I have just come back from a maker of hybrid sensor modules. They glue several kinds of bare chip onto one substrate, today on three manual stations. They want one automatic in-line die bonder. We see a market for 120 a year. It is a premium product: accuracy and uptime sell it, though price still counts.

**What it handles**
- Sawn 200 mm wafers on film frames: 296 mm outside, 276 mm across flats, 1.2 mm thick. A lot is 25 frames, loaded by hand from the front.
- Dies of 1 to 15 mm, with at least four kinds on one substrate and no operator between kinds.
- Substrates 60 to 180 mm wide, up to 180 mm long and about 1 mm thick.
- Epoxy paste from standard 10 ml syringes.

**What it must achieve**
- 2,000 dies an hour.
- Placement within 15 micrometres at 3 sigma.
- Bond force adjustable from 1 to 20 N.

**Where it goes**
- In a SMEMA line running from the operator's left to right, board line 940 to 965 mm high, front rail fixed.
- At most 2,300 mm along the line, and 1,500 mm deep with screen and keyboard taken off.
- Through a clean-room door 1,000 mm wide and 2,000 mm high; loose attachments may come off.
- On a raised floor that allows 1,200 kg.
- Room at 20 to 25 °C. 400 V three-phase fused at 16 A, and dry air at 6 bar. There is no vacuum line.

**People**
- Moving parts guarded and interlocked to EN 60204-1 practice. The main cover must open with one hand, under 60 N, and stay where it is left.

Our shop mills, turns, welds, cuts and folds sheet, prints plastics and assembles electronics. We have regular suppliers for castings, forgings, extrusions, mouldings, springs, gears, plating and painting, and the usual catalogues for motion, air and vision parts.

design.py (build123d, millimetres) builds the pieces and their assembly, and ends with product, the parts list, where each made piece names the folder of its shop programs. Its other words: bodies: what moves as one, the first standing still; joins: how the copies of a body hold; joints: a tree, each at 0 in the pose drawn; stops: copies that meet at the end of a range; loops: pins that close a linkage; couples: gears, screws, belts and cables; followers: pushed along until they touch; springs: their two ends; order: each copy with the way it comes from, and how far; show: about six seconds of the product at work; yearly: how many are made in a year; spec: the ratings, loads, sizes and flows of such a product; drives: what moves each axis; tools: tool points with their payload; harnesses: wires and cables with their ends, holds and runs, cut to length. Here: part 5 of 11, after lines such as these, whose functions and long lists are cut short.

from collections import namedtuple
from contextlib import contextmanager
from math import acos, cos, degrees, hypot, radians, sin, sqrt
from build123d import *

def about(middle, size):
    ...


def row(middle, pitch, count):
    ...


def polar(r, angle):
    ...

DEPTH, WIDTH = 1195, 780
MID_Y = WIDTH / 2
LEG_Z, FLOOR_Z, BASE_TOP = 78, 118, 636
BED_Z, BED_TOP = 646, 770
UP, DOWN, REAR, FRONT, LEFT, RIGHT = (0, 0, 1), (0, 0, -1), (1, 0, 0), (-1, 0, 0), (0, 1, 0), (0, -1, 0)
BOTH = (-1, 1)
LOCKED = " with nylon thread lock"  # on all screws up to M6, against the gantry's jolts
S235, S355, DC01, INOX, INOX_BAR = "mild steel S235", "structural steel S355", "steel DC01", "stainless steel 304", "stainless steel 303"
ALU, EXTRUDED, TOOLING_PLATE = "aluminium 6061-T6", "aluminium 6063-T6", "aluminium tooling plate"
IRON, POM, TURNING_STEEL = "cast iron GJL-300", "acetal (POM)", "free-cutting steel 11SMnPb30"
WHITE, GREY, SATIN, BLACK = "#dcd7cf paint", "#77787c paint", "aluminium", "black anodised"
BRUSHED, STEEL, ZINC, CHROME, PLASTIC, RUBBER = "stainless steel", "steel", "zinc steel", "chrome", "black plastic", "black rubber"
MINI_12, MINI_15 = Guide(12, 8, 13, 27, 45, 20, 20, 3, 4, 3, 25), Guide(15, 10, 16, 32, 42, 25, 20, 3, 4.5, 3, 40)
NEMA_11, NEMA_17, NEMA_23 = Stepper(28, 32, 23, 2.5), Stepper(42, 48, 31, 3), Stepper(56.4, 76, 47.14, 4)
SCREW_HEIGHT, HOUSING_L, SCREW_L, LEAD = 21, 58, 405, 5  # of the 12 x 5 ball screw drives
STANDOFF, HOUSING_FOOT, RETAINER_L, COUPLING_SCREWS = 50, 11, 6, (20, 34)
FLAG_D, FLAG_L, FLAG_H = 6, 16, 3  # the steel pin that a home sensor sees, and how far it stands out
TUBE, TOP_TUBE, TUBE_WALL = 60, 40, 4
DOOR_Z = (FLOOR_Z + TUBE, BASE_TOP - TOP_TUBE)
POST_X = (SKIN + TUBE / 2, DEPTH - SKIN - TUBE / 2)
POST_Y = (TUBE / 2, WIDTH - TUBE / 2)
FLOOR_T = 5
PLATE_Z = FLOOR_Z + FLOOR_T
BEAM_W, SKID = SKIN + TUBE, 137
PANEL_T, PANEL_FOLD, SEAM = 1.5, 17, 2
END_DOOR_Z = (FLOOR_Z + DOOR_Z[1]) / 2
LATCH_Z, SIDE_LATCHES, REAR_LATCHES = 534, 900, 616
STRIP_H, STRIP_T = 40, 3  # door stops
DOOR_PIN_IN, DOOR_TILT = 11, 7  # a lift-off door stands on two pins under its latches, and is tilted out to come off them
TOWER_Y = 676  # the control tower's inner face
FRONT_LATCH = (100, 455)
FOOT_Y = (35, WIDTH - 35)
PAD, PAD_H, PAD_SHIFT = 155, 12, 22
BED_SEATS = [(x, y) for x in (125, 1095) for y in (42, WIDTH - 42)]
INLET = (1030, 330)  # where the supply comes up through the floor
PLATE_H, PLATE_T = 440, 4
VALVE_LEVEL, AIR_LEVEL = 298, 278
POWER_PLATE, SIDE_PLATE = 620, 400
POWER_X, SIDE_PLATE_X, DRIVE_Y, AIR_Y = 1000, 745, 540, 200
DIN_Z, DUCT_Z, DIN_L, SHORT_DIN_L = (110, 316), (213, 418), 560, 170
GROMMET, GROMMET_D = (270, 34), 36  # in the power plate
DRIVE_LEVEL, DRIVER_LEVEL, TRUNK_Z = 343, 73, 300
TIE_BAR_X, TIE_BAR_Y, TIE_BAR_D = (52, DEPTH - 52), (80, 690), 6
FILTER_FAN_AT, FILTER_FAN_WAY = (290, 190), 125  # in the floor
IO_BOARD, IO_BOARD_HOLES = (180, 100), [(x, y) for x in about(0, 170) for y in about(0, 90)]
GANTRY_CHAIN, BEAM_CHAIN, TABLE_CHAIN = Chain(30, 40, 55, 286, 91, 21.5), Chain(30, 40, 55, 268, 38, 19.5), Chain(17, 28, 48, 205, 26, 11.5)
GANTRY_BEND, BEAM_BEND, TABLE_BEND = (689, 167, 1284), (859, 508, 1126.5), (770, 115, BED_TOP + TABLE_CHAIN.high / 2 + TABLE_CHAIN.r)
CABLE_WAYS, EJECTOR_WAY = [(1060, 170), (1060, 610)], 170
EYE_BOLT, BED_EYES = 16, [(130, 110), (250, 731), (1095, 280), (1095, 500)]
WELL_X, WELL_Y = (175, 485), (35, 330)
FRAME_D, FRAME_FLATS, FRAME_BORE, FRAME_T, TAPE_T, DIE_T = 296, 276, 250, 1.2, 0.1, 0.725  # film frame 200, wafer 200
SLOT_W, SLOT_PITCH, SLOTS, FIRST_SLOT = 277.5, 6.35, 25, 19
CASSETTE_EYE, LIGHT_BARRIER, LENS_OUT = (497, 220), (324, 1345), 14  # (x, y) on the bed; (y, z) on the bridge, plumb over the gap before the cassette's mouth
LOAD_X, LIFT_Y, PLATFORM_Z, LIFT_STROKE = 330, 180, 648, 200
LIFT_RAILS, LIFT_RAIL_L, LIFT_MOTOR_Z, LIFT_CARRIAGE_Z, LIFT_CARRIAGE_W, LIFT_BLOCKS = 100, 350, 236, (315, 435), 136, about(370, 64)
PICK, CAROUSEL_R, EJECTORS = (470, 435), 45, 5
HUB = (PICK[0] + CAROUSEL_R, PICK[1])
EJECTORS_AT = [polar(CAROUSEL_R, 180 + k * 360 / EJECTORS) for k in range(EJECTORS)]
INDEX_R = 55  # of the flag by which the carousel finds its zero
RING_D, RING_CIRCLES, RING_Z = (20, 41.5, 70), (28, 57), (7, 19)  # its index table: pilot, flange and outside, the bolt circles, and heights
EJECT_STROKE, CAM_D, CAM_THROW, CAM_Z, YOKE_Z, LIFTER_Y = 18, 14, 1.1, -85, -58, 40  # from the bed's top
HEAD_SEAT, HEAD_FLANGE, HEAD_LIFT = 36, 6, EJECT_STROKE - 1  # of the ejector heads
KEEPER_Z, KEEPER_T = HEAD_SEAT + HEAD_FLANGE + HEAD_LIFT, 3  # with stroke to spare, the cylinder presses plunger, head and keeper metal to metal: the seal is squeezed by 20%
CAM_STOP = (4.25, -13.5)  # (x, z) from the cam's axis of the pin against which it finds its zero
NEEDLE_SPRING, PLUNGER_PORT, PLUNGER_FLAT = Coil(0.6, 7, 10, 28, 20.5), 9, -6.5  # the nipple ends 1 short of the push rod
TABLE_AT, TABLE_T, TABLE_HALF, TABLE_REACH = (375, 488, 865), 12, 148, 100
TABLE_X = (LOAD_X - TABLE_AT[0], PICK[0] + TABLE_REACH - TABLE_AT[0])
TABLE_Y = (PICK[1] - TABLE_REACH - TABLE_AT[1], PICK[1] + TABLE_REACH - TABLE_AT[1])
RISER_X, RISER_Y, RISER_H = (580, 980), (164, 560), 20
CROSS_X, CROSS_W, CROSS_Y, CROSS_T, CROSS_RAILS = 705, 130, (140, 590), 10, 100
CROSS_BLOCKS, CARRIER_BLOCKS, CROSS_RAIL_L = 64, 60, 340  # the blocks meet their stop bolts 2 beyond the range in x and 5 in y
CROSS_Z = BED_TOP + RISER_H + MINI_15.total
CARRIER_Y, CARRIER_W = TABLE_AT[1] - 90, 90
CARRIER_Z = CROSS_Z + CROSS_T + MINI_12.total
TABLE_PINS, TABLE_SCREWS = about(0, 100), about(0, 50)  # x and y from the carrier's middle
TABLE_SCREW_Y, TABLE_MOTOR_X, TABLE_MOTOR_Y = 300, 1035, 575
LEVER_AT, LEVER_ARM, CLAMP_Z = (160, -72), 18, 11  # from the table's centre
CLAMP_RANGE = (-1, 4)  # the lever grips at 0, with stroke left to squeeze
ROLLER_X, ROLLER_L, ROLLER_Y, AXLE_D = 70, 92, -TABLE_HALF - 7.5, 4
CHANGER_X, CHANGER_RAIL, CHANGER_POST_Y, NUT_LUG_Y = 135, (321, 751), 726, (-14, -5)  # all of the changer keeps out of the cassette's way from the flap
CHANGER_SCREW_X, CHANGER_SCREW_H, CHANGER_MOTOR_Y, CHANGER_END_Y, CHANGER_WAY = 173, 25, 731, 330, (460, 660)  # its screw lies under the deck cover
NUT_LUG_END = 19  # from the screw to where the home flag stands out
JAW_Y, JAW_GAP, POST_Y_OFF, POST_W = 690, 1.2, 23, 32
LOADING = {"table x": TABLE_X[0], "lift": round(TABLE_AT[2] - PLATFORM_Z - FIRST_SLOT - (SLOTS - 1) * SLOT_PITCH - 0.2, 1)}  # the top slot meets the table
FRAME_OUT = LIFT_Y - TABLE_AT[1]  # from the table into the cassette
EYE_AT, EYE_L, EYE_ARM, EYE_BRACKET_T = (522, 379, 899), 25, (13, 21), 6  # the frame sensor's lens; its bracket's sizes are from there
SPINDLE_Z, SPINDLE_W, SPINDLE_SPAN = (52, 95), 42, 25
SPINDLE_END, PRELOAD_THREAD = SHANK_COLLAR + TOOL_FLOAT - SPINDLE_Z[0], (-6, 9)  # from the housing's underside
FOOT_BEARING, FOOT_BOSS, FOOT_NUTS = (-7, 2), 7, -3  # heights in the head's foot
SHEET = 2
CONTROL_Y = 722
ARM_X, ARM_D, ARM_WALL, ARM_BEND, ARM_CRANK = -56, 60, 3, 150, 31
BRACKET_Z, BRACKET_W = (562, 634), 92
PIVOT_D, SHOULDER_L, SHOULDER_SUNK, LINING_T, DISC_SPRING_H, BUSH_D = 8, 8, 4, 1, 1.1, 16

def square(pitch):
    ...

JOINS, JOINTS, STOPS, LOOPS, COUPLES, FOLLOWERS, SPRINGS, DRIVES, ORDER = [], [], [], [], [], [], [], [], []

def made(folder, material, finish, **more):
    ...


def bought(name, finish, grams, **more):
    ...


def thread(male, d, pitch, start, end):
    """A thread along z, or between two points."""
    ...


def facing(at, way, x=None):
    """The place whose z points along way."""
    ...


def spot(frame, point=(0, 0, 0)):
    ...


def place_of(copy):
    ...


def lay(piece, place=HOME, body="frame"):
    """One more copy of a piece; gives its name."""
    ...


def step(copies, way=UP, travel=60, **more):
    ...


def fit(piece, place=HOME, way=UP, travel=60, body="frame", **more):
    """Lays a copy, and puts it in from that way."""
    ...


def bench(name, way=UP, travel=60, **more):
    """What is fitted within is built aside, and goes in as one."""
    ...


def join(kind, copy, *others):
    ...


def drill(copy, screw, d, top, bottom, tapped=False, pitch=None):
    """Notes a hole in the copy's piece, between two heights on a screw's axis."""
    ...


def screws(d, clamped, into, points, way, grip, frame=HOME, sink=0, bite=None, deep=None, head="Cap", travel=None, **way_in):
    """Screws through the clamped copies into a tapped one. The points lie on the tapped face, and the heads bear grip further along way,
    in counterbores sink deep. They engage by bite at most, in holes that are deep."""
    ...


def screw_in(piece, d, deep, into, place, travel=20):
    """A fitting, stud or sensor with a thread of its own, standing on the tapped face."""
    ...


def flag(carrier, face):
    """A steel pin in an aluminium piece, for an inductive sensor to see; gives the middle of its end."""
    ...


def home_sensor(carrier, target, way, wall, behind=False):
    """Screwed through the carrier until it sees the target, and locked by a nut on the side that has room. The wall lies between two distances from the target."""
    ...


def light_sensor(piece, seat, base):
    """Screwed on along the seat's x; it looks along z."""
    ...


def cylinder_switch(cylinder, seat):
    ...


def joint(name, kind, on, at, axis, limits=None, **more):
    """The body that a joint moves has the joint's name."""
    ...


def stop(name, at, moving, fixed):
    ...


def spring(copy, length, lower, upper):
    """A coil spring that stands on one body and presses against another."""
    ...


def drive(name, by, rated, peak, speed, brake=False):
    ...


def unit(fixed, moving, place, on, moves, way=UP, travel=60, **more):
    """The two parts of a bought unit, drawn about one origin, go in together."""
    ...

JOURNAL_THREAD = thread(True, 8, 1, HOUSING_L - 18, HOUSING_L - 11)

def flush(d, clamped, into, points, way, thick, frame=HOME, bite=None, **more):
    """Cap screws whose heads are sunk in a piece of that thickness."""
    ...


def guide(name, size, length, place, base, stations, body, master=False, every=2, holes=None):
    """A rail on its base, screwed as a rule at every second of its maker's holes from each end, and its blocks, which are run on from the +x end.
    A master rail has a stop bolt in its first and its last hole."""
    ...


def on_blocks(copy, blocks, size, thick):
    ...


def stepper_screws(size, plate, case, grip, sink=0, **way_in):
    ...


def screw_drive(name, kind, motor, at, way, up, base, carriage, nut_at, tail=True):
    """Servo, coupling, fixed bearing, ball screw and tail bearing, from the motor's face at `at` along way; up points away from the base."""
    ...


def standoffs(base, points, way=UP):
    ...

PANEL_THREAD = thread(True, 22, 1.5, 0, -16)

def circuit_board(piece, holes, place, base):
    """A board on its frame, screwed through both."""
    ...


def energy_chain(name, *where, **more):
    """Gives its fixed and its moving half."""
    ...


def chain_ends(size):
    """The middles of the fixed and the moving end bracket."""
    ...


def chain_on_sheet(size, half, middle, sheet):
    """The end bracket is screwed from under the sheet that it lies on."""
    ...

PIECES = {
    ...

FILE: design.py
    "Inlet gland": bought("cable gland M32 with insert for cable and hose", PLASTIC, 40, threads=[thread(True, 32, 1.5, 0, -12)]),
    "Driver rail": bought("top hat rail 35 x 7.5, EN 60715, 170 long", ZINC, 55),
    "Grommet": bought("grommet 30 for a 36 hole", RUBBER, 6, material="rubber EPDM"),
    "Cable bush": bought("split strain relief bush for a 16 hole", RUBBER, 2, material="rubber EPDM"),
    "Earth screw": bought("earth screw M5 with captive toothed washer", "brass", 3, threads=[thread(True, 5, 0.8, 0, -5)]),
    "Earth stud": bought("weld-on earth stud M5 with collar, toothed washer and nut", STEEL, 6, material=S235),
    "Machine board": made("machine_board", "FR4", "green plastic"),
    "Machine board frame": made("machine_board_frame", "PA12", PLASTIC),
    "Head board": made("head_board", "FR4", "green plastic"),
    "Head board frame": made("head_board_frame", "PA12", PLASTIC),
    "Tie bar": made("tie_bar", S235, WHITE),
    "Tie bow": made("tie_bow", S235, WHITE),
    "Cable riser": made("cable_riser", "aluminium 5052-H32", SATIN),
    "Chain shelf": made("chain_shelf", INOX, BRUSHED),
    "Chain arm": made("chain_arm", INOX, BRUSHED),
    "Gantry chain strand": bought("energy chain 26 x 32, radius 55, 550 long, with end brackets and strain reliefs", PLASTIC, 220),
    "Gantry chain bend": bought("energy chain 26 x 32, radius 55, 550 long, with end brackets and strain reliefs", PLASTIC, 180),
    "Beam chain strand": bought("energy chain 26 x 32, radius 55, 480 long, with end brackets and strain reliefs", PLASTIC, 190),
    "Beam chain bend": bought("energy chain 26 x 32, radius 55, 480 long, with end brackets and strain reliefs", PLASTIC, 140),
    "Table chain strand": bought("energy chain 13 x 20, radius 48, 380 long, with end brackets and strain reliefs", PLASTIC, 55),
    "Table chain bend": bought("energy chain 13 x 20, radius 48, 380 long, with end brackets and strain reliefs", PLASTIC, 50),
    "Bed": made("bed", IRON, "#a9a8a2 paint"),
    "Lift hanger": made("lift_hanger", ALU, SATIN),
    "Lift upright": made("lift_upright", ALU, SATIN),
    "Lift rail": bought("miniature profile rail guide size 15", STEEL, 370),
    "Lift screw": bought("ball screw 12x5, ends machined", STEEL, 250, threads=[JOURNAL_THREAD]),
    "Lift carriage": made("lift_carriage", ALU, SATIN),
    "Lift cheek": made("lift_cheek", TOOLING_PLATE, SATIN),
    "Lift platform": made("lift_platform", ALU, SATIN),
    "Locating pin": bought("ISO2338 6x16", STEEL, 0),
    "Dowel": bought("ISO2338 10x30", STEEL, 0),
    "Cassette side": made("cassette_side", EXTRUDED, SATIN),
    "Cassette plate": made("cassette_plate", ALU, SATIN),
    "Folding handle": bought("folding case handle 110 x 64 x 7, spring-returned, 300 N", SATIN, 70),
    "Frame gate": made("frame_gate", INOX, BRUSHED),
    "Loading shelf": made("loading_shelf", POM, PLASTIC),
    "Cassette sensor": bought("laser distance switch, class 1, teachable from 10 to 1500, 24 V", PLASTIC, 10),
    "Cylinder switch": bought("magnetic cylinder switch, teachable within 0.2, 24 V", PLASTIC, 2),
    "Cassette stop bar": made("cassette_stop_bar", INOX_BAR, BRUSHED),
    "Film frame": bought("film frame 200", BRUSHED, 155, material=INOX, prop=True),
    "Dicing tape": bought("dicing tape 0.1", "clear", 7, material="PVC", prop=True),
    "Wafer": bought("wafer 200, sawn", "#3b4160 plastic", 53, material="glass", prop=True),
    "Ejector base": made("ejector_base", ALU, BLACK),
    "Index motor case": bought("stepper motor NEMA 17, 0.44 N m, 48 V 1.7 A, with encoder, as a 70 mm index table on a preloaded crossed roller bearing", "black paint", 560),
    "Index motor shaft": bought("stepper motor NEMA 17, 0.44 N m, 48 V 1.7 A, with encoder, as a 70 mm index table on a preloaded crossed roller bearing", STEEL, 110),
    "Carousel": made("carousel", ALU, SATIN),
    "Head keeper": made("head_keeper", INOX, BRUSHED),
    "Ejector head": made("ejector_head", INOX_BAR, BRUSHED, threads=[thread(True, 20, 1, 34, 28)]),
    "Ejector cap": made("ejector_cap", INOX_BAR, "blackened steel", threads=[thread(False, 20, 1, 2.5, 14.5)]),
    "Cap seal": bought("ORING 18x1.5", RUBBER, 0),
    "Needle holder": made("needle_holder", "brass C360", "brass"),
    "Needle spring": made("needle_spring", INOX, BRUSHED),
    "Needle": bought("ejector needle 0.7 x 17, carbide", STEEL, 0.05),
    "Plunger bush": bought("sintered bronze bush 12x16x18", "brass", 11),
    "Plunger": made("plunger", INOX_BAR, BRUSHED, threads=[thread(False, 5, 0.8, (PLUNGER_FLAT, 0, PLUNGER_PORT), (0, 0, PLUNGER_PORT))]),
    "Plunger seal": bought("ORING 8x1.5 NBR 50 Shore A", RUBBER, 0),
    "Push rod": made("push_rod", "hardened shaft steel", STEEL),
    "Needle cam": made("needle_cam", "steel C45", STEEL),
    "Ejector yoke": made("ejector_yoke", ALU, SATIN),
    "Ejector cylinder": bought("compact air cylinder, bore 12, stroke 20, single-acting", SATIN, 60),
    "Ejector cylinder rod": bought("compact air cylinder, bore 12, stroke 20, single-acting", CHROME, 7),
    "Table x rail": bought("miniature profile rail guide size 15", STEEL, 420),
    "Table y rail": bought("miniature profile rail guide size 12", STEEL, 210),
    "Cross slide": made("cross_slide", ALU, SATIN),
    "Nut bracket": made("nut_bracket", ALU, SATIN),
    "Table carrier": made("table_carrier", ALU, SATIN),
    "Wafer table": made("wafer_table", TOOLING_PLATE, SATIN),
    "Frame guide": made("frame_guide", ALU, SATIN),
    "Frame stop": made("frame_stop", ALU, SATIN),
    "Knurled screw": bought("knurled thumb screw DIN 653 M4x12", BRUSHED, 7, threads=[thread(True, 4, 0.7, 0, -12)]),
    "Roller holder": made("roller_holder", ALU, SATIN),
    "Entry roller": made("entry_roller", POM, PLASTIC),
    "Roller axle": made("roller_axle", INOX_BAR, BRUSHED),
    "Clamp lever": made("clamp_lever", INOX_BAR, BRUSHED),
    "Shoulder screw": bought("shoulder screw 4 x 4.2, M3, hardened", "blackened steel", 2, threads=[thread(True, 3, 0.5, 0, -6)]),
    "Clamp cylinder mount": made("clamp_cylinder_mount", ALU, SATIN, threads=[thread(False, 8, 1, (0, 0, CLAMP_Z), (0, 10, CLAMP_Z))]),
    "Clamp cylinder": bought("round air cylinder, bore 10, stroke 5, single-acting, pulling", BRUSHED, 30, threads=[thread(True, 8, 1, 0, 10)]),
    "Clamp cylinder rod": bought("round air cylinder, bore 10, stroke 5, single-acting, pulling", CHROME, 5, threads=[thread(True, 4, 0.7, 28, 34)]),
    "Rod end": made("rod_end", INOX_BAR, BRUSHED, threads=[thread(False, 4, 0.7, (0, 14, 0), (0, 5, 0))]),
    "Lever pin": bought("ISO2338 3x14", STEEL, 0),
    "Changer rail": bought("miniature profile rail guide size 12", STEEL, 290),
    "Changer post": made("changer_post", ALU, SATIN),
    "Changer motor mount": made("changer_motor_mount", ALU, SATIN),
    "Changer end bearing": made("changer_end_bearing", POM, PLASTIC),
    "Changer motor case": bought("lead screw stepper NEMA 17, Tr8x8, 0.44 N m, 48 V 1.7 A, with encoder", "black paint", 300),
    "Changer screw": bought("lead screw stepper NEMA 17, Tr8x8, 0.44 N m, 48 V 1.7 A, with encoder", BRUSHED, 165),
    "Changer nut": bought("lead screw stepper NEMA 17, Tr8x8, 0.44 N m, 48 V 1.7 A, with encoder", "brass", 8),
    "Changer arm": made("changer_arm", ALU, SATIN),
    "Lower jaw": made("lower_jaw", INOX_BAR, BRUSHED),
    "Upper jaw": made("upper_jaw", INOX_BAR, BRUSHED, threads=[thread(False, 4, 0.7, (0, POST_Y_OFF - 4, 8), (0, POST_Y_OFF - 4, 0))]),
    "Jaw cylinder": bought("miniature air cylinder, bore 8, stroke 4, single-acting", SATIN, 20),
    "Jaw cylinder rod": bought("miniature air cylinder, bore 8, stroke 4, single-acting", CHROME, 4, threads=[thread(True, 4, 0.7, 15.5, 22)]),
    "Deck cover": made("deck_cover", INOX, BRUSHED),
    "Edge trim": bought("edge trim for 1.5 sheet, 430 long", RUBBER, 12, material="rubber"),
    "Pedestal": made("pedestal", IRON, "#a9a8a2 paint"),
    "Conveyor deck": made("conveyor_deck", ALU, BLACK),
    "Rod post": made("rod_post", ALU, SATIN),
    "Inner fixed rail": made("inner_fixed_rail", EXTRUDED, SATIN),
    "Inner moving rail": made("inner_moving_rail", EXTRUDED, SATIN),
    "Outer fixed rail": made("outer_fixed_rail", EXTRUDED, "#6e6f68 paint"),
    "Outer moving rail": made("outer_moving_rail", EXTRUDED, "#6e6f68 paint"),
    "Inner guide strip": made("inner_guide_strip", EXTRUDED, BLACK),
    "Outer guide strip": made("outer_guide_strip", EXTRUDED, BLACK),
    "Rail end cap": made("rail_end_cap", INOX, BRUSHED),
    "Guide rod": made("guide_rod", "hardened shaft steel", STEEL),
    "Rail bush": bought("linear ball bush 12x19x28, sealed", STEEL, 18),
    "Pulley bearing outer": bought("BEARING 6802", STEEL, 0),
    "Pulley bearing inner": bought("BEARING 6802", STEEL, 0),
    "Belt pulley": made("belt_pulley", INOX_BAR, BRUSHED),
    "Belt shaft": made("belt_shaft", INOX_BAR, BRUSHED),
    "Inner belt": bought("antistatic flat belt 4 x 1, 1490 long, polyurethane", RUBBER, 8, material="rubber"),
    "Outer belt": bought("antistatic flat belt 4 x 1, 1215 long, polyurethane", RUBBER, 6, material="rubber"),
    "Motor box": made("motor_box", ALU, WHITE),
    "Width motor case": bought("lead screw stepper NEMA 11, Tr5x2, 0.06 N m, 48 V 0.7 A", "black paint", 105),
    "Width screw": bought("lead screw stepper NEMA 11, Tr5x2, 0.06 N m, 48 V 0.7 A", BRUSHED, 28),
    "Width nut": bought("lead screw stepper NEMA 11, Tr5x2, 0.06 N m, 48 V 0.7 A", PLASTIC, 3),
    "Substrate sensor": bought("reflex light sensor, 24 V", PLASTIC, 10),
    "Stage cylinder": bought("flat guided air cylinder, bore 16, stroke 6, single-acting", SATIN, 130),
    "Stage cylinder table": bought("flat guided air cylinder, bore 16, stroke 6, single-acting", SATIN, 45),
    "Bond stage": made("bond_stage", ALU, "dark grey anodised"),
    "Dispensing anvil": made("dispensing_anvil", ALU, "dark grey anodised"),
    "Stopper cylinder": bought("miniature air cylinder, bore 8, stroke 10, single-acting", SATIN, 20),
    "Stopper rod": bought("miniature air cylinder, bore 8, stroke 10, single-acting", CHROME, 4),
    "Substrate": bought("ceramic substrate 80 x 200 x 1", "#c9c4b4 plastic", 58, material="glass", prop=True),
    "Tool bank": made("tool_bank", ALU, BLACK),
    "Tool holder": made("tool_holder", "alloy steel 42CrMo4", "nickel"),
    "Spline nut": bought("hollow ball spline 4, preloaded, nut 8 x 12, ends machined, one plugged, cross-drilled and lapped", STEEL, 3),
    "Tool shank": bought("hollow ball spline 4, preloaded, nut 8 x 12, ends machined, one plugged, cross-drilled and lapped", STEEL, 2.4),
    "Tool tip": bought("rubber pick-up tip 3 mm, antistatic", RUBBER, 0.1, material="rubber"),
    "Vacuum generator": bought("venturi vacuum generator with filter, valve and switch, 24 V", "#2d4a86 plastic", 140),
    "Target holder": made("target_holder", ALU, SATIN),
    "Load cell": bought("miniature load cell 50 N, 24 x 24 x 6, with M4 stud", BRUSHED, 22, threads=[thread(True, 4, 0.7, 0, -6)]),
    "Force amplifier": bought("in-line strain gauge amplifier, 24 V, output 0 to 10 V", "nickel", 14),
    "Frame sensor bracket": made("frame_sensor_bracket", ALU, BLACK),
    "Frame sensor": bought("diffuse light sensor M5x0.5, 25 long, range 50, 24 V", BRUSHED, 3, threads=[thread(True, 5, 0.5, 0, EYE_L)]),
    "Calibration glass": bought("calibration target, chrome on glass, 16 x 20 x 2", "clear", 2, material="glass"),
    "Gusset": made("gusset", S235, WHITE),
    "Tray end plate": made("tray_end_plate", S235, "#b4bcc0 paint"),
    "Tray floor": made("tray_floor", DC01, WHITE),
    "Tray spacer": made("tray_spacer", ALU, SATIN),
    "Tray cover": made("tray_cover", DC01, WHITE),
    "Cover spacer": bought("spacer sleeve 8 x 4.3 x 22", ZINC, 6),
    "Right column": made("right_column", S355, "#b9bab6 paint"),
    "Left column": made("left_column", S355, "#b9bab6 paint"),
    "Column cover": made("column_cover", DC01, GREY),
    "Bridge": made("bridge", IRON, "#b9bab6 paint"),
    "Wafer camera mount": made("wafer_camera_mount", ALU, BLACK),
    "Camera arm": made("camera_arm", ALU, SATIN),
    "Mirror block": made("mirror_block", ALU, BLACK),
    "Mirror": bought("front-surface mirror 24 x 36 x 2", CHROME, 4, material="glass"),
    "Upward ring light": bought("LED ring light 46 mm, 24 V 2 W", PLASTIC, 25),
    "Lens ring light": bought("LED ring light 36 mm, 24 V 1.5 W", PLASTIC, 15, threads=[thread(True, 14, 0.5, 0, 3)]),
    "Cable tray": made("cable_tray", INOX, BRUSHED),
    "Reader post": made("reader_post", ALU, SATIN),
    "Reader plate": made("reader_plate", ALU, SATIN),
    "Code reader": bought("laser bar code reader for the film frames, 5 V 2 W", "#77787c plastic", 115),
    "Work lamp": bought("machine lamp 24 V 20 W, ribbed head on a bent arm", GREY, 520),
    "Gantry rail": bought("profile rail guide size 20, 650 long", STEEL, 1440),
    "Gantry block": bought("profile rail guide size 20, 650 long", STEEL, 300),
    "Gantry magnet track": bought("iron-core linear motor 200 N, 230 V, track 640 long", "blackened steel", 3100),
    "Gantry motor coil": bought("iron-core linear motor 200 N, 230 V, track 640 long", PLASTIC, 1300),
    "Beam rail": bought("profile rail guide size 15, 480 long", STEEL, 700),
    "Beam block": bought("profile rail guide size 15, 480 long", STEEL, 180),
    "Beam magnet track": bought("iron-core linear motor 100 N, 230 V, track 400 long", "blackened steel", 1150),
    "Beam motor coil": bought("iron-core linear motor 100 N, 230 V, track 400 long", PLASTIC, 600),
    "Gantry scale": bought("steel tape scale 8 x 440, self-adhesive", "brass", 8),
    "Gantry read head": bought("linear encoder read head 0.5 micrometre, with optical limit marks, 5 V", "#35363a plastic", 30),
    "Beam read head": bought("side-looking linear encoder read head 0.5 micrometre, with optical limit marks, 5 V", "#35363a plastic", 40),
    "Buffer block": made("buffer_block", ALU, SATIN),
    "Shock absorber": bought("hydraulic shock absorber M20x1.5, stroke 7, 12 J, with lock nut", "blackened steel", 70, threads=[thread(True, 20, 1.5, 0, -20)]),
    "Saddle": made("saddle", ALU, "#9a9b98 paint"),
    "Beam": made("beam", ALU, SATIN),
    "Trough hanger": made("trough_hanger", ALU, SATIN),
    "Chain trough": made("chain_trough", "aluminium 5052-H32", SATIN),
    "Head carriage": made("head_carriage", ALU, SATIN),
    "Head rib": made("head_rib", ALU, SATIN),
    "Head plate": made("head_plate", ALU, SATIN),
    "Head rail": bought("miniature profile rail guide size 12", STEEL, 140),

    "Head foot": made("head_foot", ALU, SATIN, threads=[thread(False, 20, 1, FOOT_BOSS, FOOT_BEARING[1] - 3)]),
    "Foot retainer": made("foot_retainer", TURNING_STEEL, "blackened steel", threads=[thread(True, 20, 1, 0, FOOT_BOSS - FOOT_BEARING[1])]),
    "Head screw bearing outer": bought("double-row angular contact ball bearing 6x17x9", STEEL, 7),
    "Head screw bearing inner": bought("double-row angular contact ball bearing 6x17x9", STEEL, 4),
    "Head screw": bought("ball screw 8x10, 245 long, end machined", STEEL, 85, threads=[thread(True, 6, 0.75, -25, FOOT_BEARING[0] + 1)]),
    "Head screw nut": bought("ISO4035 M6x0.75", BRUSHED, 0),
    "Motor nut": bought("ISO4032 M4", BRUSHED, 0),
    "Head nut": bought("ball screw 8x10, 245 long, end machined", STEEL, 40),
    "Screw pulley": bought("timing pulley 3 mm pitch, 20 teeth, bore 6", SATIN, 9),
    "Motor pulley": bought("timing pulley 3 mm pitch, 20 teeth, bore 8", SATIN, 8),
    "Head belt": bought("toothed belt 3 mm pitch, 177 x 6", RUBBER, 3, material="rubber"),
    "Belt guard": made("belt_guard", "PA12", PLASTIC),
    "Head slide": made("head_slide", ALU, SATIN),
    "Spindle housing": made("spindle_housing", ALU, SATIN),
    "Spindle bearing outer": bought("flanged ball bearing F6800, 10x19x5, shielded", STEEL, 4),
    "Spindle bearing inner": bought("flanged ball bearing F6800, 10x19x5, shielded", STEEL, 2),
    "Spindle": made("spindle", INOX_BAR, BRUSHED, threads=[thread(True, 10, 0.75, SPINDLE_END, -4), thread(False, 6, 0.5, *PRELOAD_THREAD), thread(True, 10, 0.75, 30, SPINDLE_SPAN + 0.5)]),
    "Spindle nut": bought("bearing lock nut M10x0.75", "blackened steel", 3, threads=[thread(False, 10, 0.75, 0.5, 4.5)]),
    "Preload screw": bought("hollow lock screw M6x0.5 x 5" + LOCKED, BRUSHED, 0.7, threads=[thread(True, 6, 0.5, 0, 5)]),
    "Magnet body": made("magnet_body", TURNING_STEEL, "nickel", threads=[thread(False, 10, 0.75, 16, 4)]),
    "Pole ring": made("pole_ring", TURNING_STEEL, "nickel"),
    "Seat ball": bought("BALL 3", STEEL, 0),
    "Slip ring": bought("slip ring drum, bore 32, two gold tracks, 24 V 2 A", "brass", 9),
    "Brush block": bought("brush block with two gold wire brushes, 24 V 2 A", PLASTIC, 5),
    "Touchdown sensor": bought("fibre-optic distance sensor M3 with a 1.2 mm sleeve, 24 V", BRUSHED, 1.5, threads=[thread(True, 3, 0.5, 0, -4)]),
    "Holder seal": bought("ORING 9x1.5", RUBBER, 0),
    "Shaft seal": bought("ORING 3.5x1", RUBBER, 0),
    "Force spring": made("force_spring", INOX, BRUSHED),
    "Release coil": bought("self-bonded coil 22 x 16 x 10, 24 V 9 W in pulses of 0.3 s", "copper", 10),
    "Holding magnet": bought("ring magnet 32 x 23 x 1.5, hard ferrite", "#35363a plastic", 3),
    "Theta motor case": bought("hollow-shaft stepper motor 40 mm, 0.15 N m, 48 V 1 A, with index encoder, rotary vacuum port and machined shaft end", SATIN, 215),
    "Theta motor shaft": bought("hollow-shaft stepper motor 40 mm, 0.15 N m, 48 V 1 A, with index encoder, rotary vacuum port and machined shaft end", STEEL, 3),
    "Camera clamp": made("camera_clamp", ALU, BLACK),
    "Head cover": made("head_cover", INOX, BRUSHED),
    "Vacuum switch": bought("digital vacuum switch 30 mm with display, 24 V", "#d9dadb plastic", 45),
    "Puff regulator": bought("proportional pressure regulator 0 to 5 bar, 24 V", "#d9dadb plastic", 180),
    "Dispenser shelf": made("dispenser_shelf", ALU, SATIN),
    "Dispenser rail": bought("miniature profile rail guide size 12", STEEL, 170),
    "Dispenser rack": bought("rack and pinion set, module 1, 30 teeth", STEEL, 170),
    "Dispenser pinion": bought("rack and pinion set, module 1, 30 teeth", "brass", 50),
    "Pinion guard": made("pinion_guard", "PA12", PLASTIC),
    "Dispenser carriage": made("dispenser_carriage", ALU, SATIN),
    "Dispenser motor case": bought("stepper motor NEMA 23, 1.2 N m, 48 V 2.8 A", "#4a5230 paint", 1040),
    "Dispenser motor shaft": bought("stepper motor NEMA 23, 1.2 N m, 48 V 2.8 A", STEEL, 7),
    "Dispenser hanger": made("dispenser_hanger", ALU, SATIN),
    "Electric slide body": bought("electric slide table, stroke 20, with preloaded lead screw Tr5x1, stepper motor NEMA 8, 0.02 N m, 48 V 0.5 A, and home switch", SATIN, 130),
    "Electric slide table": bought("electric slide table, stroke 20, with preloaded lead screw Tr5x1, stepper motor NEMA 8, 0.02 N m, 48 V 0.5 A, and home switch", STEEL, 35),
    "Syringe clamp": made("syringe_clamp", ALU, SATIN),
    "Syringe": bought("syringe 10 ml with Luer lock needle and air adapter", "#e9e6df plastic", 25),
    "Right side frame": made("right_side_frame", DC01, WHITE),
    "Left side frame": made("left_side_frame", DC01, WHITE),
    "Right side panel": made("right_side_panel", DC01, WHITE),
    "Left side panel": made("left_side_panel", DC01, WHITE),
    "Rear tab": made("rear_tab", S235, WHITE),
    "Long tab": made("long_tab", S235, WHITE),
    "Arch rim": made("arch_rim", DC01, WHITE),
    "Arch ring": made("arch_ring", DC01, WHITE),
    "Tower rim": made("tower_rim", DC01, WHITE),
    "Tower wall": made("tower_wall", DC01, WHITE),
    "Tower lip": made("tower_lip", DC01, WHITE),
    "Hinge nut plate": made("hinge_nut_plate", S235, WHITE),
    "Pole nut plate": made("pole_nut_plate", S235, WHITE),
    "Rear wall": made("rear_wall", DC01, WHITE),
    "Roof": made("roof", DC01, WHITE),
    "Right roof shoulder": made("right_roof_shoulder", DC01, WHITE),
    "Left roof shoulder": made("left_roof_shoulder", DC01, WHITE),
    "Front skirt": made("front_skirt", DC01, WHITE),
    "Housing foot": made("housing_foot", S235, "black paint"),
    "Sill bearer": made("sill_bearer", S235, WHITE),
    "Front jamb": made("front_jamb", S235, WHITE),
    "Sill": made("sill", INOX, BRUSHED),
    "Loading flap": made("loading_flap", DC01, WHITE),
    "Hood track": made("hood_track", POM, "#8f9096 plastic"),
    "Hood pane": made("hood_pane", "PC ESD", "clear"),
    "Hood bar": made("hood_bar", EXTRUDED, SATIN),
    "Hood seal": made("hood_seal", "rubber EPDM", "#2d4a86 rubber"),
    "Friction shoe": made("friction_shoe", "foam", "grey foam"),
    "Hood spring": made("hood_spring", "spring steel", STEEL),
    "Spring anchor": bought("spring anchor post M4 with cross hole, 22 high", BRUSHED, 5, threads=[thread(True, 4, 0.7, 0, -4)]),
    "Hood stop": made("hood_stop", POM, PLASTIC),
    "Rear door": made("rear_door", S235, WHITE),
    "Door border": made("door_border", DC01, WHITE),
    "Fan cowl": made("fan_cowl", INOX, BRUSHED),
    "Fan": bought("fan 120x25 24 V 5 W, with finger guard", PLASTIC, 190),
    "Line socket": bought("circular plastic socket, 14 pins, size 17, square flange", PLASTIC, 25),
    "Hinge frame leaf": bought("block hinge 180 degrees, zinc die-cast", ZINC, 90),
    "Hinge door leaf": bought("block hinge 180 degrees, zinc die-cast", ZINC, 70),
    "Switch plate": made("switch_plate", S235, WHITE),
    "Flap stop": made("flap_stop", S235, WHITE),
    "Catch magnet": bought("pot magnet 16 x 4.5 with M4 stud, holds 50 N", "nickel", 7, threads=[thread(True, 4, 0.7, 0, -7)]),
    "Port guard": made("port_guard", DC01, "black paint"),
    "Guard switch": bought("coded non-contact safety sensor, two channels, 24 V", "#e8b818 plastic", 30),
    "Switch actuator": bought("coded actuator for a non-contact safety sensor", "#e8b818 plastic", 15),
    "Rating plate": made("rating_plate", "aluminium 5052-H32", SATIN),
    "Pole bracket": made("pole_bracket", INOX, BRUSHED),
    "Signal pole": bought("signal tower 50 mm on a pole, three lamps, 24 V 3 W", SATIN, 90, threads=[thread(True, 16, 2, 0, -18)]),
    "Pole nut": bought("ISO4035 M16", ZINC, 0),
    "Signal base": bought("signal tower 50 mm on a pole, three lamps, 24 V 3 W", PLASTIC, 80),
    "Green lamp": bought("signal tower 50 mm on a pole, three lamps, 24 V 3 W", "#0f7a5c plastic", 50),
    "Amber lamp": bought("signal tower 50 mm on a pole, three lamps, 24 V 3 W", "#f58a12 plastic", 50),
    "Red lamp": bought("signal tower 50 mm on a pole, three lamps, 24 V 3 W", "#c8202a plastic", 55),
    "Stop switch": bought("emergency stop button 22 mm, two channels", CHROME, 60, threads=[PANEL_THREAD]),
    "Stop button": bought("emergency stop button 22 mm, two channels", "#c8202a plastic", 15),
    "Push button": bought("push button 22 mm, 24 V", CHROME, 45, threads=[PANEL_THREAD]),
    "Selector switch": bought("selector switch 22 mm", PLASTIC, 50, threads=[PANEL_THREAD]),
    "Key switch": bought("key switch 22 mm", CHROME, 70, threads=[PANEL_THREAD]),
    "Main switch": bought("main switch 25 A, three poles, centre fixing", "#e8b818 plastic", 160, threads=[PANEL_THREAD]),
    "Main switch knob": bought("main switch 25 A, three poles, centre fixing", "#b3202a plastic", 25),
    "Console bracket": made("console_bracket", ALU, WHITE),
    "Arm pivot": made("arm_pivot", S235, WHITE),
    "Swing arm": made("swing_arm", S235, WHITE),
    "Arm flange": made("arm_flange", S235, WHITE),
    "Console column": made("console_column", ALU, WHITE),
    "Pivot screw": bought("shoulder screw ISO 7379 8 x 12, M6" + LOCKED, BRUSHED, 12, threads=[thread(True, 6, 1, -SHOULDER_SUNK, -SHOULDER_SUNK - 11)]),
    "Disc spring": bought("disc spring EN 16983 18 x 8.2 x 1, free height 1.5, 1550 N as set", "blackened steel", 1.6, material="spring steel"),
    "Friction lining": bought("friction washer 30 x 20 x 1, brake lining", "#3a3530 plastic", 1),
    "Monitor case": made("monitor_case", ALU, WHITE),
    "Monitor back": made("monitor_back", "aluminium 5052-H32", WHITE),
    "Screen": bought("flat screen module 12 inch, USB-C, 5 V 6 W", "#35363a plastic", 700),
    "Keypad case": made("keypad_case", ALU, WHITE),
    "Keypad bottom": made("keypad_bottom", "aluminium 5052-H32", WHITE),
    "Tilt yoke": made("tilt_yoke", ALU, WHITE),
    "Key panel": bought("short-travel key panel, 4 x 8 keys, self-adhesive", "#e9e6df plastic", 110),
    "Joystick": bought("finger joystick, two axes, 5 V", PLASTIC, 70, threads=[PANEL_THREAD]),
    "Trackball": bought("panel trackball 19 mm, 5 V", PLASTIC, 60, threads=[PANEL_THREAD]),
    "Enter key": bought("square push button 22 mm", "#55585c plastic", 12, threads=[PANEL_THREAD]),
}

# ---- Assembly: base cabinet ----
feet_at = [(x, y) for x in POST_X for y in FOOT_Y]
mats = [lay("Damping mat", Pos(x + PAD_SHIFT, y, 0)) for x, y in feet_at]
plates = [join("glue", lay("Foot plate", Pos(x + PAD_SHIFT, y, 8)), mat) for (x, y), mat in zip(feet_at, mats)]
floor = fit("Cabinet floor", Pos(DEPTH / 2, MID_Y, FLOOR_Z))
beams = [join("weld", fit("Foot beam", Pos(x, MID_Y, LEG_Z) * Rot(0, 0, turn), DOWN), floor) for x, turn in ((BEAM_W / 2, 0), (DEPTH - BEAM_W / 2, 180))]
posts = {(x, y): join("weld", fit("Post", facing((x, y, END_DOOR_Z), REAR, UP)), beam) for x, beam in zip(POST_X, beams) for y in POST_Y}
side_rails = []
for y, turn, out in zip(POST_Y, (0, 180), (RIGHT, LEFT)):
    ends = [posts[x, y] for x in POST_X]
    rail = join("weld", fit("Bottom rail", Pos(DEPTH / 2, y, FLOOR_Z + TUBE / 2), out, 80), *ends)
    join("weld", fit("Skid", Pos(DEPTH - BEAM_W - SKID, y, LEG_Z), DOWN), rail, beams[1])
    side_rails.append(join("weld", fit("Top side rail", Pos(DEPTH / 2, y, BASE_TOP - TOP_TUBE / 2) * Rot(0, 0, turn)), *ends))
    behind = y + out[1] * (TUBE / 2 - PANEL_FOLD)
    join("weld", fit("Side door stop", facing((DEPTH / 2, behind, DOOR_Z[1] - STRIP_H), out, (-out[1], 0, 0)), out), side_rails[-1])
    step([join("weld", lay("Door pin", Pos(x, y + out[1] * (TUBE / 2 - DOOR_PIN_IN), DOOR_Z[0])), rail) for x in about(DEPTH / 2, SIDE_LATCHES)])
tie_bars = {(x, y): join("weld", fit("Tie bar", Pos(x, y, PLATE_Z)), floor) for x in TIE_BAR_X for y in TIE_BAR_Y}
for tie_bar in tie_bars.values():
    drill(floor, place_of(tie_bar), TIE_BAR_D, 0, -FLOOR_T)
front_rail = join("weld", fit("Top front rail", Pos(TUBE / 2, MID_Y, BASE_TOP - TOP_TUBE / 2) * Rot(0, 0, -90)), *side_rails, *(tie_bars[TIE_BAR_X[0], y] for y in TIE_BAR_Y))
rear_rail = join("weld", fit("Top rear rail", Pos(DEPTH - TUBE / 2, MID_Y, BASE_TOP - TOP_TUBE / 2) * Rot(0, 0, 90)), *side_rails, *(tie_bars[TIE_BAR_X[1], y] for y in TIE_BAR_Y))
step([join("weld", lay("Latch striker", Pos(DEPTH - PANEL_FOLD - STRIP_T, y, DOOR_Z[1] - STRIP_H / 2)), rear_rail) for y in about(MID_Y, REAR_LATCHES)], REAR)
step([join("weld", lay("Door pin", Pos(DEPTH - DOOR_PIN_IN, y, FLOOR_Z)), beams[1]) for y in about(MID_Y, REAR_LATCHES)])
filler = join("weld", fit("Front filler", facing((0, (TOWER_Y + WIDTH) / 2, END_DOOR_Z), FRONT, RIGHT), FRONT), front_rail, posts[POST_X[0], POST_Y[1]])
join("weld", fit("Latch striker", Pos(PANEL_FOLD, TUBE, FRONT_LATCH[1]), FRONT), posts[POST_X[0], POST_Y[0]])
bed_pads = [join("weld", fit("Bed pad", Pos(x, y, BASE_TOP)), side_rails[y > MID_Y]) for x, y in BED_SEATS]
earth_screws = [screw_in("Earth screw", 5, 8, floor, Pos(1125, 330, PLATE_Z))]
feet = [join("rests", lay("Levelling foot", Pos(x, y, PAD_H)), plate) for (x, y), plate in zip(feet_at, plates)]
step(feet, DOWN, 70)
step(plates, DOWN, 20)
step(mats, DOWN, 20)
ARM = Pos(ARM_X, CONTROL_Y, BRACKET_Z[1])
console_bracket = fit("Console bracket", ARM, FRONT)
screws(10, front_rail, console_bracket, [(-ARM_X, y, -18) for y in about(-24, 22)], REAR, TUBE_WALL, ARM, sink=TUBE - TUBE_WALL)

# ---- Assembly: electrics and air ----
place = facing((*INLET, FLOOR_Z), DOWN)
drill(floor, place, 32, 0, -FLOOR_T, tapped=True, pitch=1.5)
fit("Inlet gland", place, DOWN, 30)
filter_fan = join("snap", fit("Filter fan", Pos(*FILTER_FAN_AT, FLOOR_Z), DOWN, 70), floor)
computer = fit("Computer", Pos(320, 530, PLATE_Z), UP, 600)
screws(5, computer, floor, [(side * 170, side * 152, 0) for side in BOTH], UP, 3, place_of(computer), bite=5)
for piece, wide, at, out in (("Power plate", POWER_PLATE, (POWER_X, MID_Y), REAR), ("Drive plate", SIDE_PLATE, (SIDE_PLATE_X, DRIVE_Y), LEFT), ("Air plate", SIDE_PLATE, (SIDE_PLATE_X, AIR_Y), RIGHT)):
    place = facing((*at, PLATE_Z), out, Vector(UP).cross(Vector(out)))
    with bench(piece.lower(), UP, 600):
        plate = fit(piece, place)
        if piece == "Power plate":
            lower = [("Terminal strip", -200), ("Terminal strip", -65), ("Safety relay", 68), ("Circuit protector", 108), ("Stepper supply", 176)]
            upper = [("Mains filter", -230), ("Main breaker", -155), *(("Branch breaker", x) for x in row(-85, 18, 4)), *(("Contactor", x) for x in row(20, 50, 2)), ("Control supply", 140)]
            for level, devices in zip(DIN_Z, (lower, upper)):
                rail = fit("Top hat rail", place * Pos(0, level, 0), out)
                screws(4, rail, plate, [(x, level, 0) for x in row(0, 260, 3)], UP, 1, place, head="Button")
                step([join("snap", lay(device, place * Pos(x, level, 0)), rail) for device, x in devices], out)
            for level in DUCT_Z:
                screws(4, fit("Wiring duct", place * Pos(0, level, 0), out), plate, [(x, level, 0) for x in about(0, 480)], UP, 2, place, bite=6, head="Button")
            fit("Grommet", place * Pos(*GROMMET, 0), out, 20)
        if piece == "Drive plate":
            rail = fit("Driver rail", place * Pos(100, DRIVER_LEVEL, 0), out)
            screws(4, rail, plate, [(x, DRIVER_LEVEL, 0) for x in about(100, 140)], UP, 1, place, head="Button")
            step([join("snap", lay("Stepper driver", place * Pos(x, DRIVER_LEVEL, 0)), rail) for x in row(100, -55, 3)], out)
            circuit_board("Machine board", IO_BOARD_HOLES, place * Pos(-85, DRIVER_LEVEL, 0), plate)
        units = {"Drive plate": [("Servo drive", x, DRIVE_LEVEL, 150) for x in row(10, -60, 6)], "Air plate": [("Valve island", -80, VALVE_LEVEL, 90), ("Filter regulator", 110, AIR_LEVEL, 50)]}
        for device, x, level, high in units.get(piece, []):
            reach = 15 if device == "Servo drive" else 35
            screws(4, fit(device, place * Pos(x, level, 0), out), plate, [(x + side * reach, level + side * (high / 2 + 7), 0) for side in BOTH], UP, 3, place, bite=5, head="Button")
    screws(4, plate, floor, [(x, 0, -32) for x in row(0, wide / 2 - 50, 3)], LEFT, PLATE_T, place)

# ---- Assembly: bed, cassette lift and ejector ----
EJECTOR = Pos(*HUB, BED_TOP)
STATION = Pos(*PICK, BED_TOP)
with bench("bed", UP, 700):
    bed = fit("Bed", Pos(0, 0, BED_Z))
    earth_screws.append(screw_in("Earth screw", 5, 8, bed, Pos(1110, 680, BED_TOP)))
    for point in BED_EYES:
        drill(bed, Pos(*point, BED_TOP), EYE_BOLT, 0, -34, tapped=True)
    with bench("lift", DOWN, 60):
        place = Pos(WELL_X[1], LIFT_Y, BED_Z)
        upright = fit("Lift upright", place)
        hanger = fit("Lift hanger", place * Pos(15, 0, 0), REAR)
        flush(6, upright, hanger, [(15, y, -15) for y in row(0, 28, 3)], FRONT, 15, place, 12)
        middle = BED_Z - 1 - LIFT_RAIL_L / 2
        blocks = [b for y, master in zip(about(LIFT_Y, LIFT_RAILS), (True, False))
                  for b in guide("Lift", MINI_15, LIFT_RAIL_L, facing((WELL_X[1], y, middle), FRONT, UP), upright, [z - middle for z in LIFT_BLOCKS], "lift", master)]
        place = Pos(WELL_X[1] - MINI_15.total, LIFT_Y, LIFT_CARRIAGE_Z[0])
        carriage = fit("Lift carriage", place, FRONT, body="lift")
        on_blocks(carriage, blocks, MINI_15, 25)
        screw_drive("lift", "Lift", "Brake servo", (WELL_X[1] - SCREW_HEIGHT, LIFT_Y, LIFT_MOTOR_Z), UP, FRONT, upright, carriage, LIFT_CARRIAGE_Z[0] - LIFT_MOTOR_Z, tail=False)
        cheeks = []
        for side in BOTH:
            cheeks.append(fit("Lift cheek", place * Pos(0, side * (LIFT_CARRIAGE_W / 2 + 4), 0), (0, side, 0), body="lift"))
            screws(5, cheeks[-1], carriage, [(-12.5, side * LIFT_CARRIAGE_W / 2, z - LIFT_CARRIAGE_Z[0]) for z in LIFT_BLOCKS], (0, side, 0), 8, place)
        CASSETTE = Pos(LOAD_X, LIFT_Y, PLATFORM_Z)
        platform = fit("Lift platform", CASSETTE, body="lift")
        for side, cheek in zip(BOTH, cheeks):
            flush(4, platform, cheek, [(x, side * (LIFT_CARRIAGE_W / 2 + 4), -10) for x in about(10, 210)], UP, 10, CASSETTE)
    screws(8, hanger, bed, [(WELL_X[1] + 30, y, BED_Z) for y in about(LIFT_Y, 110)], DOWN, 30, bite=20)
    with bench("ejector", UP, 130):
        base = fit("Ejector base", EJECTOR)
        join("press", fit("Plunger bush", STATION * Pos(0, 0, -10)), base)
        index_motor = unit("Index motor case", "Index motor shaft", EJECTOR, "frame", "carousel", UP, 70)
        flush(3, index_motor[0], base, [(*polar(RING_CIRCLES[1] / 2, a), RING_Z[0]) for a in row(135, 90, 4)], UP, RING_Z[1] - RING_Z[0] - 0.5, EJECTOR, 6, deep=RING_Z[0])
        home_sensors = {"carousel": home_sensor(base, spot(EJECTOR, (INDEX_R, 0, 26 - FLAG_H)), UP, (18 - FLAG_H, 26 - FLAG_H))}
        lifter = unit("Ejector cylinder", "Ejector cylinder rod", STATION * Pos(0, LIFTER_Y, 0), "frame", "ejector lift", DOWN)
        flush(4, base, lifter[0], square(15.5)[::3], UP, 8, place_of(lifter[0]), 8.5)
        ejector_switch = cylinder_switch(lifter[0], STATION * facing((0, LIFTER_Y + 12.5, -27), LEFT, UP))
        with bench("ejector yoke", DOWN, 90):
            yoke = fit("Ejector yoke", STATION * Pos(0, 0, YOKE_Z), body="ejector lift")
            plunger = join("press", fit("Plunger", STATION * Pos(0, 0, YOKE_Z) * Rot(0, 0, 90), body="ejector lift"), yoke)
            CAM = STATION * facing((0, -18, CAM_Z), LEFT, DOWN)
            cam_motor = unit("Small stepper case", "Small stepper shaft", CAM, "ejector lift", "needle cam", RIGHT)
            stepper_screws(NEMA_11, yoke, cam_motor[0], 3)
            cam = fit("Needle cam", CAM, LEFT, 20, "needle cam")
            place = CAM * facing((2, 0, 11.5), REAR)
            drill(cam, place, 3, 7, -1.5, tapped=True)
            dog = fit("Cap screw M3x10", place * Pos(0, 0, 10), DOWN, 12, "needle cam")  # its tip bears on the shaft's flat
            place = STATION * facing((CAM_STOP[0], -18, CAM_Z + CAM_STOP[1]), LEFT)
            cam_stop = join("press", fit("Lever pin", place, LEFT, 20, "ejector lift"), yoke)
        flush(3, yoke, lifter[1], [(0, LIFTER_Y, YOKE_Z)], DOWN, 8, STATION, 7.5)
        fit("Hose nipple", STATION * facing((0, PLUNGER_FLAT, YOKE_Z + PLUNGER_PORT), RIGHT), RIGHT, 20, "ejector lift")
        join("glue", fit("Plunger seal", STATION * Pos(0, 0, 10.5), UP, 20, "ejector lift"), plunger)
        push_rod = fit("Push rod", STATION * Pos(0, 0, CAM_Z + CAM_D / 2 - CAM_THROW), UP, 100, "push rod")
    screws(5, base, bed, [(*polar(EJECTOR_WAY / 2 + 9, a), 0) for a in (60, 180, 300)], UP, 8, EJECTOR)
for pad, (x, y) in zip(bed_pads, BED_SEATS):
    screws(10, bed, pad, [(x, y, BED_Z)], UP, 15.5, sink=BED_TOP - BED_Z - 15.5, bite=10)
with bench("carousel"):
    carousel = fit("Carousel", EJECTOR, body="carousel")
    flag(carousel, EJECTOR * facing((INDEX_R, 0, 26 - FLAG_H), DOWN))
flush(3, carousel, index_motor[1], [(*polar(RING_CIRCLES[0] / 2, a), RING_Z[1]) for a in (30, 150, 270)], UP, HEAD_SEAT - RING_Z[1], EJECTOR, 6.5, deep=7.5)
for k, point in enumerate(EJECTORS_AT):
    place = EJECTOR * Pos(*point, HEAD_SEAT)
    outer, inner = ("carousel", "carousel") if k else ("ejector head", "needle")
    head = fit("Ejector head", place, body=outer)
    holder = fit("Needle holder", place * Pos(0, 0, -20), body=inner)
    join("glue", fit("Needle", place * Pos(0, 0, 24.5), body=inner), holder)
    coil = fit("Needle spring", place * Pos(0, 0, 20), body=outer)
    fit("Cap seal", place * Pos(0, 0, 27), body=outer, in_place="opened")
    fit("Ejector cap", place * Pos(0, 0, 26), body=outer)
    if k:
        join("rests", head, carousel)
        join("rests", holder, head)
    else:
        spring(coil, NEEDLE_SPRING.fitted, inner, outer)
screws(5, fit("Head keeper", EJECTOR * Pos(0, 0, KEEPER_Z), body="carousel"), carousel, [(0, 0, KEEPER_Z)], UP, KEEPER_T, EJECTOR, head="Button")
cassette_sensor = light_sensor("Cassette sensor", facing((*CASSETTE_EYE, BED_TOP), FRONT, UP), bed)
joint("lift", "slide", "frame", spot(place_of(carriage)), UP, (0, LIFT_STROKE))
joint("carousel", "hinge", "frame", spot(EJECTOR), UP, (-180, 180))
joint("ejector lift", "slide", "frame", spot(STATION), UP, (0, EJECT_STROKE))
joint("needle cam", "hinge", "ejector lift", spot(CAM), LEFT, (0, 180), after={"ejector lift": EJECT_STROKE})
stop("needle cam", 0, dog, cam_stop)
for name, on, stroke, between in (("ejector head", "carousel", HEAD_LIFT, ["Ejector head-1", plunger]), ("push rod", "ejector lift", 2 * CAM_THROW, [push_rod, cam]),
                                  ("needle", "ejector head", 2 * CAM_THROW - 0.5, ["Needle holder-1", push_rod])):
    joint(name, "slide", on, spot(STATION), UP, (0, stroke))
    FOLLOWERS.append({"joint": name, "between": between, "toward": -1})
drive("carousel", index_motor, 0.3, 0.44, 180)
drive("ejector lift", lifter, 42, 50, 100)
drive("needle cam", cam_motor, 0.04, 0.06, 1800)

# ---- Assembly: wafer table and changer ----
TABLE = Pos(*TABLE_AT)
middle = sum(RISER_X) / 2
blocks = [b for y, master in zip(RISER_Y, (True, False))
          for b in guide("Table x", MINI_15, RISER_X[1] - RISER_X[0], Pos(middle, y, BED_TOP + RISER_H), bed, about(CROSS_X - middle, CROSS_BLOCKS), "table x", master)]
with bench("cross slide"):
    cross = fit("Cross slide", Pos(CROSS_X, CROSS_Y[0], CROSS_Z), body="table x")
    bracket = fit("Nut bracket", Pos(CROSS_X + 40, TABLE_SCREW_Y, BED_TOP + SCREW_HEIGHT), DOWN, body="table x")
    flush(5, cross, bracket, [(CROSS_X + 25, y, CROSS_Z) for y in about(TABLE_SCREW_Y, 48)], UP, CROSS_T, bite=11.5)
on_blocks(cross, blocks, MINI_15, CROSS_T)
screw_drive("table x", "Table", "Servo", (TABLE_MOTOR_X, TABLE_SCREW_Y, BED_TOP + SCREW_HEIGHT), FRONT, UP, bed, bracket, TABLE_MOTOR_X - CROSS_X - 40)
middle = CARRIER_Y + sum(TABLE_Y) / 2
blocks = [b for x, master in zip(about(CROSS_X, CROSS_RAILS), (True, False))
          for b in guide("Table y", MINI_12, CROSS_RAIL_L, facing((x, middle, CROSS_Z + CROSS_T), UP, LEFT), cross, about(CARRIER_Y - middle, CARRIER_BLOCKS), "table y", master, every=3)]
carrier = fit("Table carrier", Pos(CROSS_X, CARRIER_Y, CARRIER_Z), body="table y")
on_blocks(carrier, blocks, MINI_12, TABLE_AT[2] - TABLE_T - CARRIER_Z)
screw_drive("table y", "Table", "Servo", (CROSS_X, TABLE_MOTOR_Y, CROSS_Z + CROSS_T + SCREW_HEIGHT), RIGHT, UP, cross, carrier, TABLE_MOTOR_Y - CARRIER_Y - CARRIER_W / 2)
chain_shelf = fit("Chain shelf", body="table x")
screws(4, chain_shelf, cross, [(CROSS_X + 55, y, CROSS_Z + CROSS_T) for y in RISER_Y], UP, SHEET, bite=6, head="Button")
table_chain = energy_chain("Table", facing(TABLE_BEND, UP, FRONT), "frame", "table x", RIGHT)
screws(3, table_chain[0], bed, [(0, y, -TABLE_CHAIN.high / 2) for y in about(0, TABLE_CHAIN.wide - 8)], UP, TABLE_CHAIN.high - 3, place_of(table_chain[0]) * Pos(*chain_ends(TABLE_CHAIN)[0]), sink=3)
chain_on_sheet(TABLE_CHAIN, table_chain[1], chain_ends(TABLE_CHAIN)[1], chain_shelf)
legs = standoffs(bed, [(x, y, BED_TOP) for x, y in ((200, 350), (200, 673), (400, 350), (500, 673))])
with bench("deck cover"):
    cover = fit("Deck cover", Pos(0, 0, BED_TOP + STANDOFF))
    join("glue", fit("Edge trim", Pos(*HUB, BED_TOP + STANDOFF), in_place="wound"), cover)  # a strip pushed on round the edge
for leg in legs:
    screws(4, cover, leg, [(0, 0, STANDOFF)], UP, 1.5, place_of(leg), bite=7, head="Button")
TABLE_SEAT = Pos(CROSS_X, CARRIER_Y, TABLE_AT[2] - TABLE_T)
step([join("press", lay("Locating pin", TABLE_SEAT * Pos(x, 0, -8), "table y"), carrier) for x in TABLE_PINS])
with bench("wafer table"):
    table = fit("Wafer table", TABLE, body="table y")
    for side, y in zip(BOTH, (0, 45)):
        place = TABLE * Pos(((side + 1) * SLOT_W - FRAME_FLATS) / 2, y, 0) * Rot(0, 0, 90 - 90 * side)  # the clamp holds the frame against the front guide
        screws(3, fit("Frame guide", place, body="table y"), table, [(8, v, 0) for v in about(0, 110)], UP, 5, place)
        end = fit("Frame stop", TABLE * Pos(0, FRAME_FLATS / 2, 3) * Rot(0, 90 - 90 * side, 0), body="table y")
        screws(3, end, table, [(side * 45, FRAME_FLATS / 2 + 5, 0)], UP, 6, TABLE)
        place = TABLE * Pos(side * 110, FRAME_FLATS / 2 - 4, 6)
        drill(table, place, 4, -6, -6 - TABLE_T, tapped=True)
        fit("Knurled screw", place, UP, 20, "table y")
        place, name = TABLE * Pos(side * ROLLER_X, ROLLER_Y, -4), f"entry roller {(3 + side) // 2}"
        with bench(name, RIGHT):
            holder = fit("Roller holder", place, body="table y")
            fit("Entry roller", place * Rot(0, 90, 0), RIGHT, body=name)
            join("glue", fit("Roller axle", place * Rot(0, 90, 0), REAR, 120, "table y"), holder)
        screws(3, holder, table, [(x, 7.5, -4.8) for x in about(0, ROLLER_L + 9)], RIGHT, 12, place, bite=8)
        joint(name, "hinge", "table y", spot(place), REAR)
    LEVER = TABLE * Pos(*LEVER_AT, 0)
    fit("Clamp lever", LEVER * Pos(0, 0, 0.1), body="clamp lever")
    drill(table, LEVER, 3, 0, -8, tapped=True)
    fit("Shoulder screw", LEVER, UP, 20, "table y")
    with bench("frame clamp"):
        mount = fit("Clamp cylinder mount", LEVER * Pos(LEVER_ARM, 32, 0), body="table y")
        clamp = unit("Clamp cylinder", "Clamp cylinder rod", LEVER * facing((LEVER_ARM, 42, CLAMP_Z), RIGHT), "table y", "frame clamp", LEFT)
        end = fit("Rod end", LEVER * Pos(LEVER_ARM, 0, CLAMP_Z), RIGHT, body="frame clamp")
        join("press", fit("Lever pin", LEVER * Pos(LEVER_ARM, 0, 1), body="frame clamp"), end)
    screws(3, mount, table, [(x, 5, 0) for x in about(0, 20)], UP, 14, place_of(mount), sink=5)
flush(6, table, carrier, [(x, y, 0) for x in TABLE_PINS for y in TABLE_SCREWS], UP, TABLE_T, TABLE_SEAT, 14.5)
joint("table x", "slide", "frame", (CROSS_X, RISER_Y[0], CROSS_Z), REAR, TABLE_X)
joint("table y", "slide", "table x", (CROSS_X, CARRIER_Y, CARRIER_Z), LEFT, TABLE_Y)
joint("frame clamp", "slide", "table y", spot(LEVER, (LEVER_ARM, 42, CLAMP_Z)), RIGHT, CLAMP_RANGE, after={**LOADING, "film frame": FRAME_OUT})  # with a frame in, it stops on the frame
joint("clamp lever", "hinge", "table y", spot(LEVER), UP)
LOOPS.append({"type": "slot", "between": ["clamp lever", "frame clamp"], "at": list(spot(LEVER, (LEVER_ARM, 0, 2))), "axis": list(UP), "along": list(REAR)})

drive("frame clamp", clamp, 33, 40, 50)

JAW = Pos(LOAD_X, JAW_Y, TABLE_AT[2])
middle = sum(CHANGER_RAIL) / 2
blocks = guide("Changer", MINI_12, CHANGER_RAIL[1] - CHANGER_RAIL[0], facing((CHANGER_X, middle, BED_TOP), UP, LEFT), bed, [CHANGER_POST_Y - middle], "changer", every=5, holes=16)
mount = fit("Changer motor mount", Pos(CHANGER_SCREW_X, CHANGER_MOTOR_Y, BED_TOP))
screws(4, mount, bed, [(x, -24, 0) for x in about(0, 18)], UP, 6, place_of(mount))
target, reach = facing((CHANGER_SCREW_X + NUT_LUG_END + FLAG_H, CHANGER_POST_Y + sum(NUT_LUG_Y) / 2, BED_TOP + CHANGER_SCREW_H), REAR, UP), NUT_LUG_END + FLAG_H
home_sensors["changer"] = home_sensor(mount, spot(target), FRONT, (23 - reach, 31 - reach))
with bench("changer post"):
    post = fit("Changer post", Pos(CHANGER_X, CHANGER_POST_Y, BED_TOP + MINI_12.total), body="changer")
    flag(post, target)
screws(3, post, blocks[0], square(MINI_12.along), UP, 36.5, place_of(post), sink=63.5, bite=3.5, deep=MINI_12.deep)
place = place_of(mount) * facing((0, 0, CHANGER_SCREW_H), RIGHT, UP)
nut_at = CHANGER_MOTOR_Y - CHANGER_POST_Y - NUT_LUG_Y[1]
motor = lay("Changer motor case", place), lay("Changer screw", place, "changer screw"), lay("Changer nut", place * Pos(0, 0, nut_at), "changer")
step(motor, LEFT, 420)
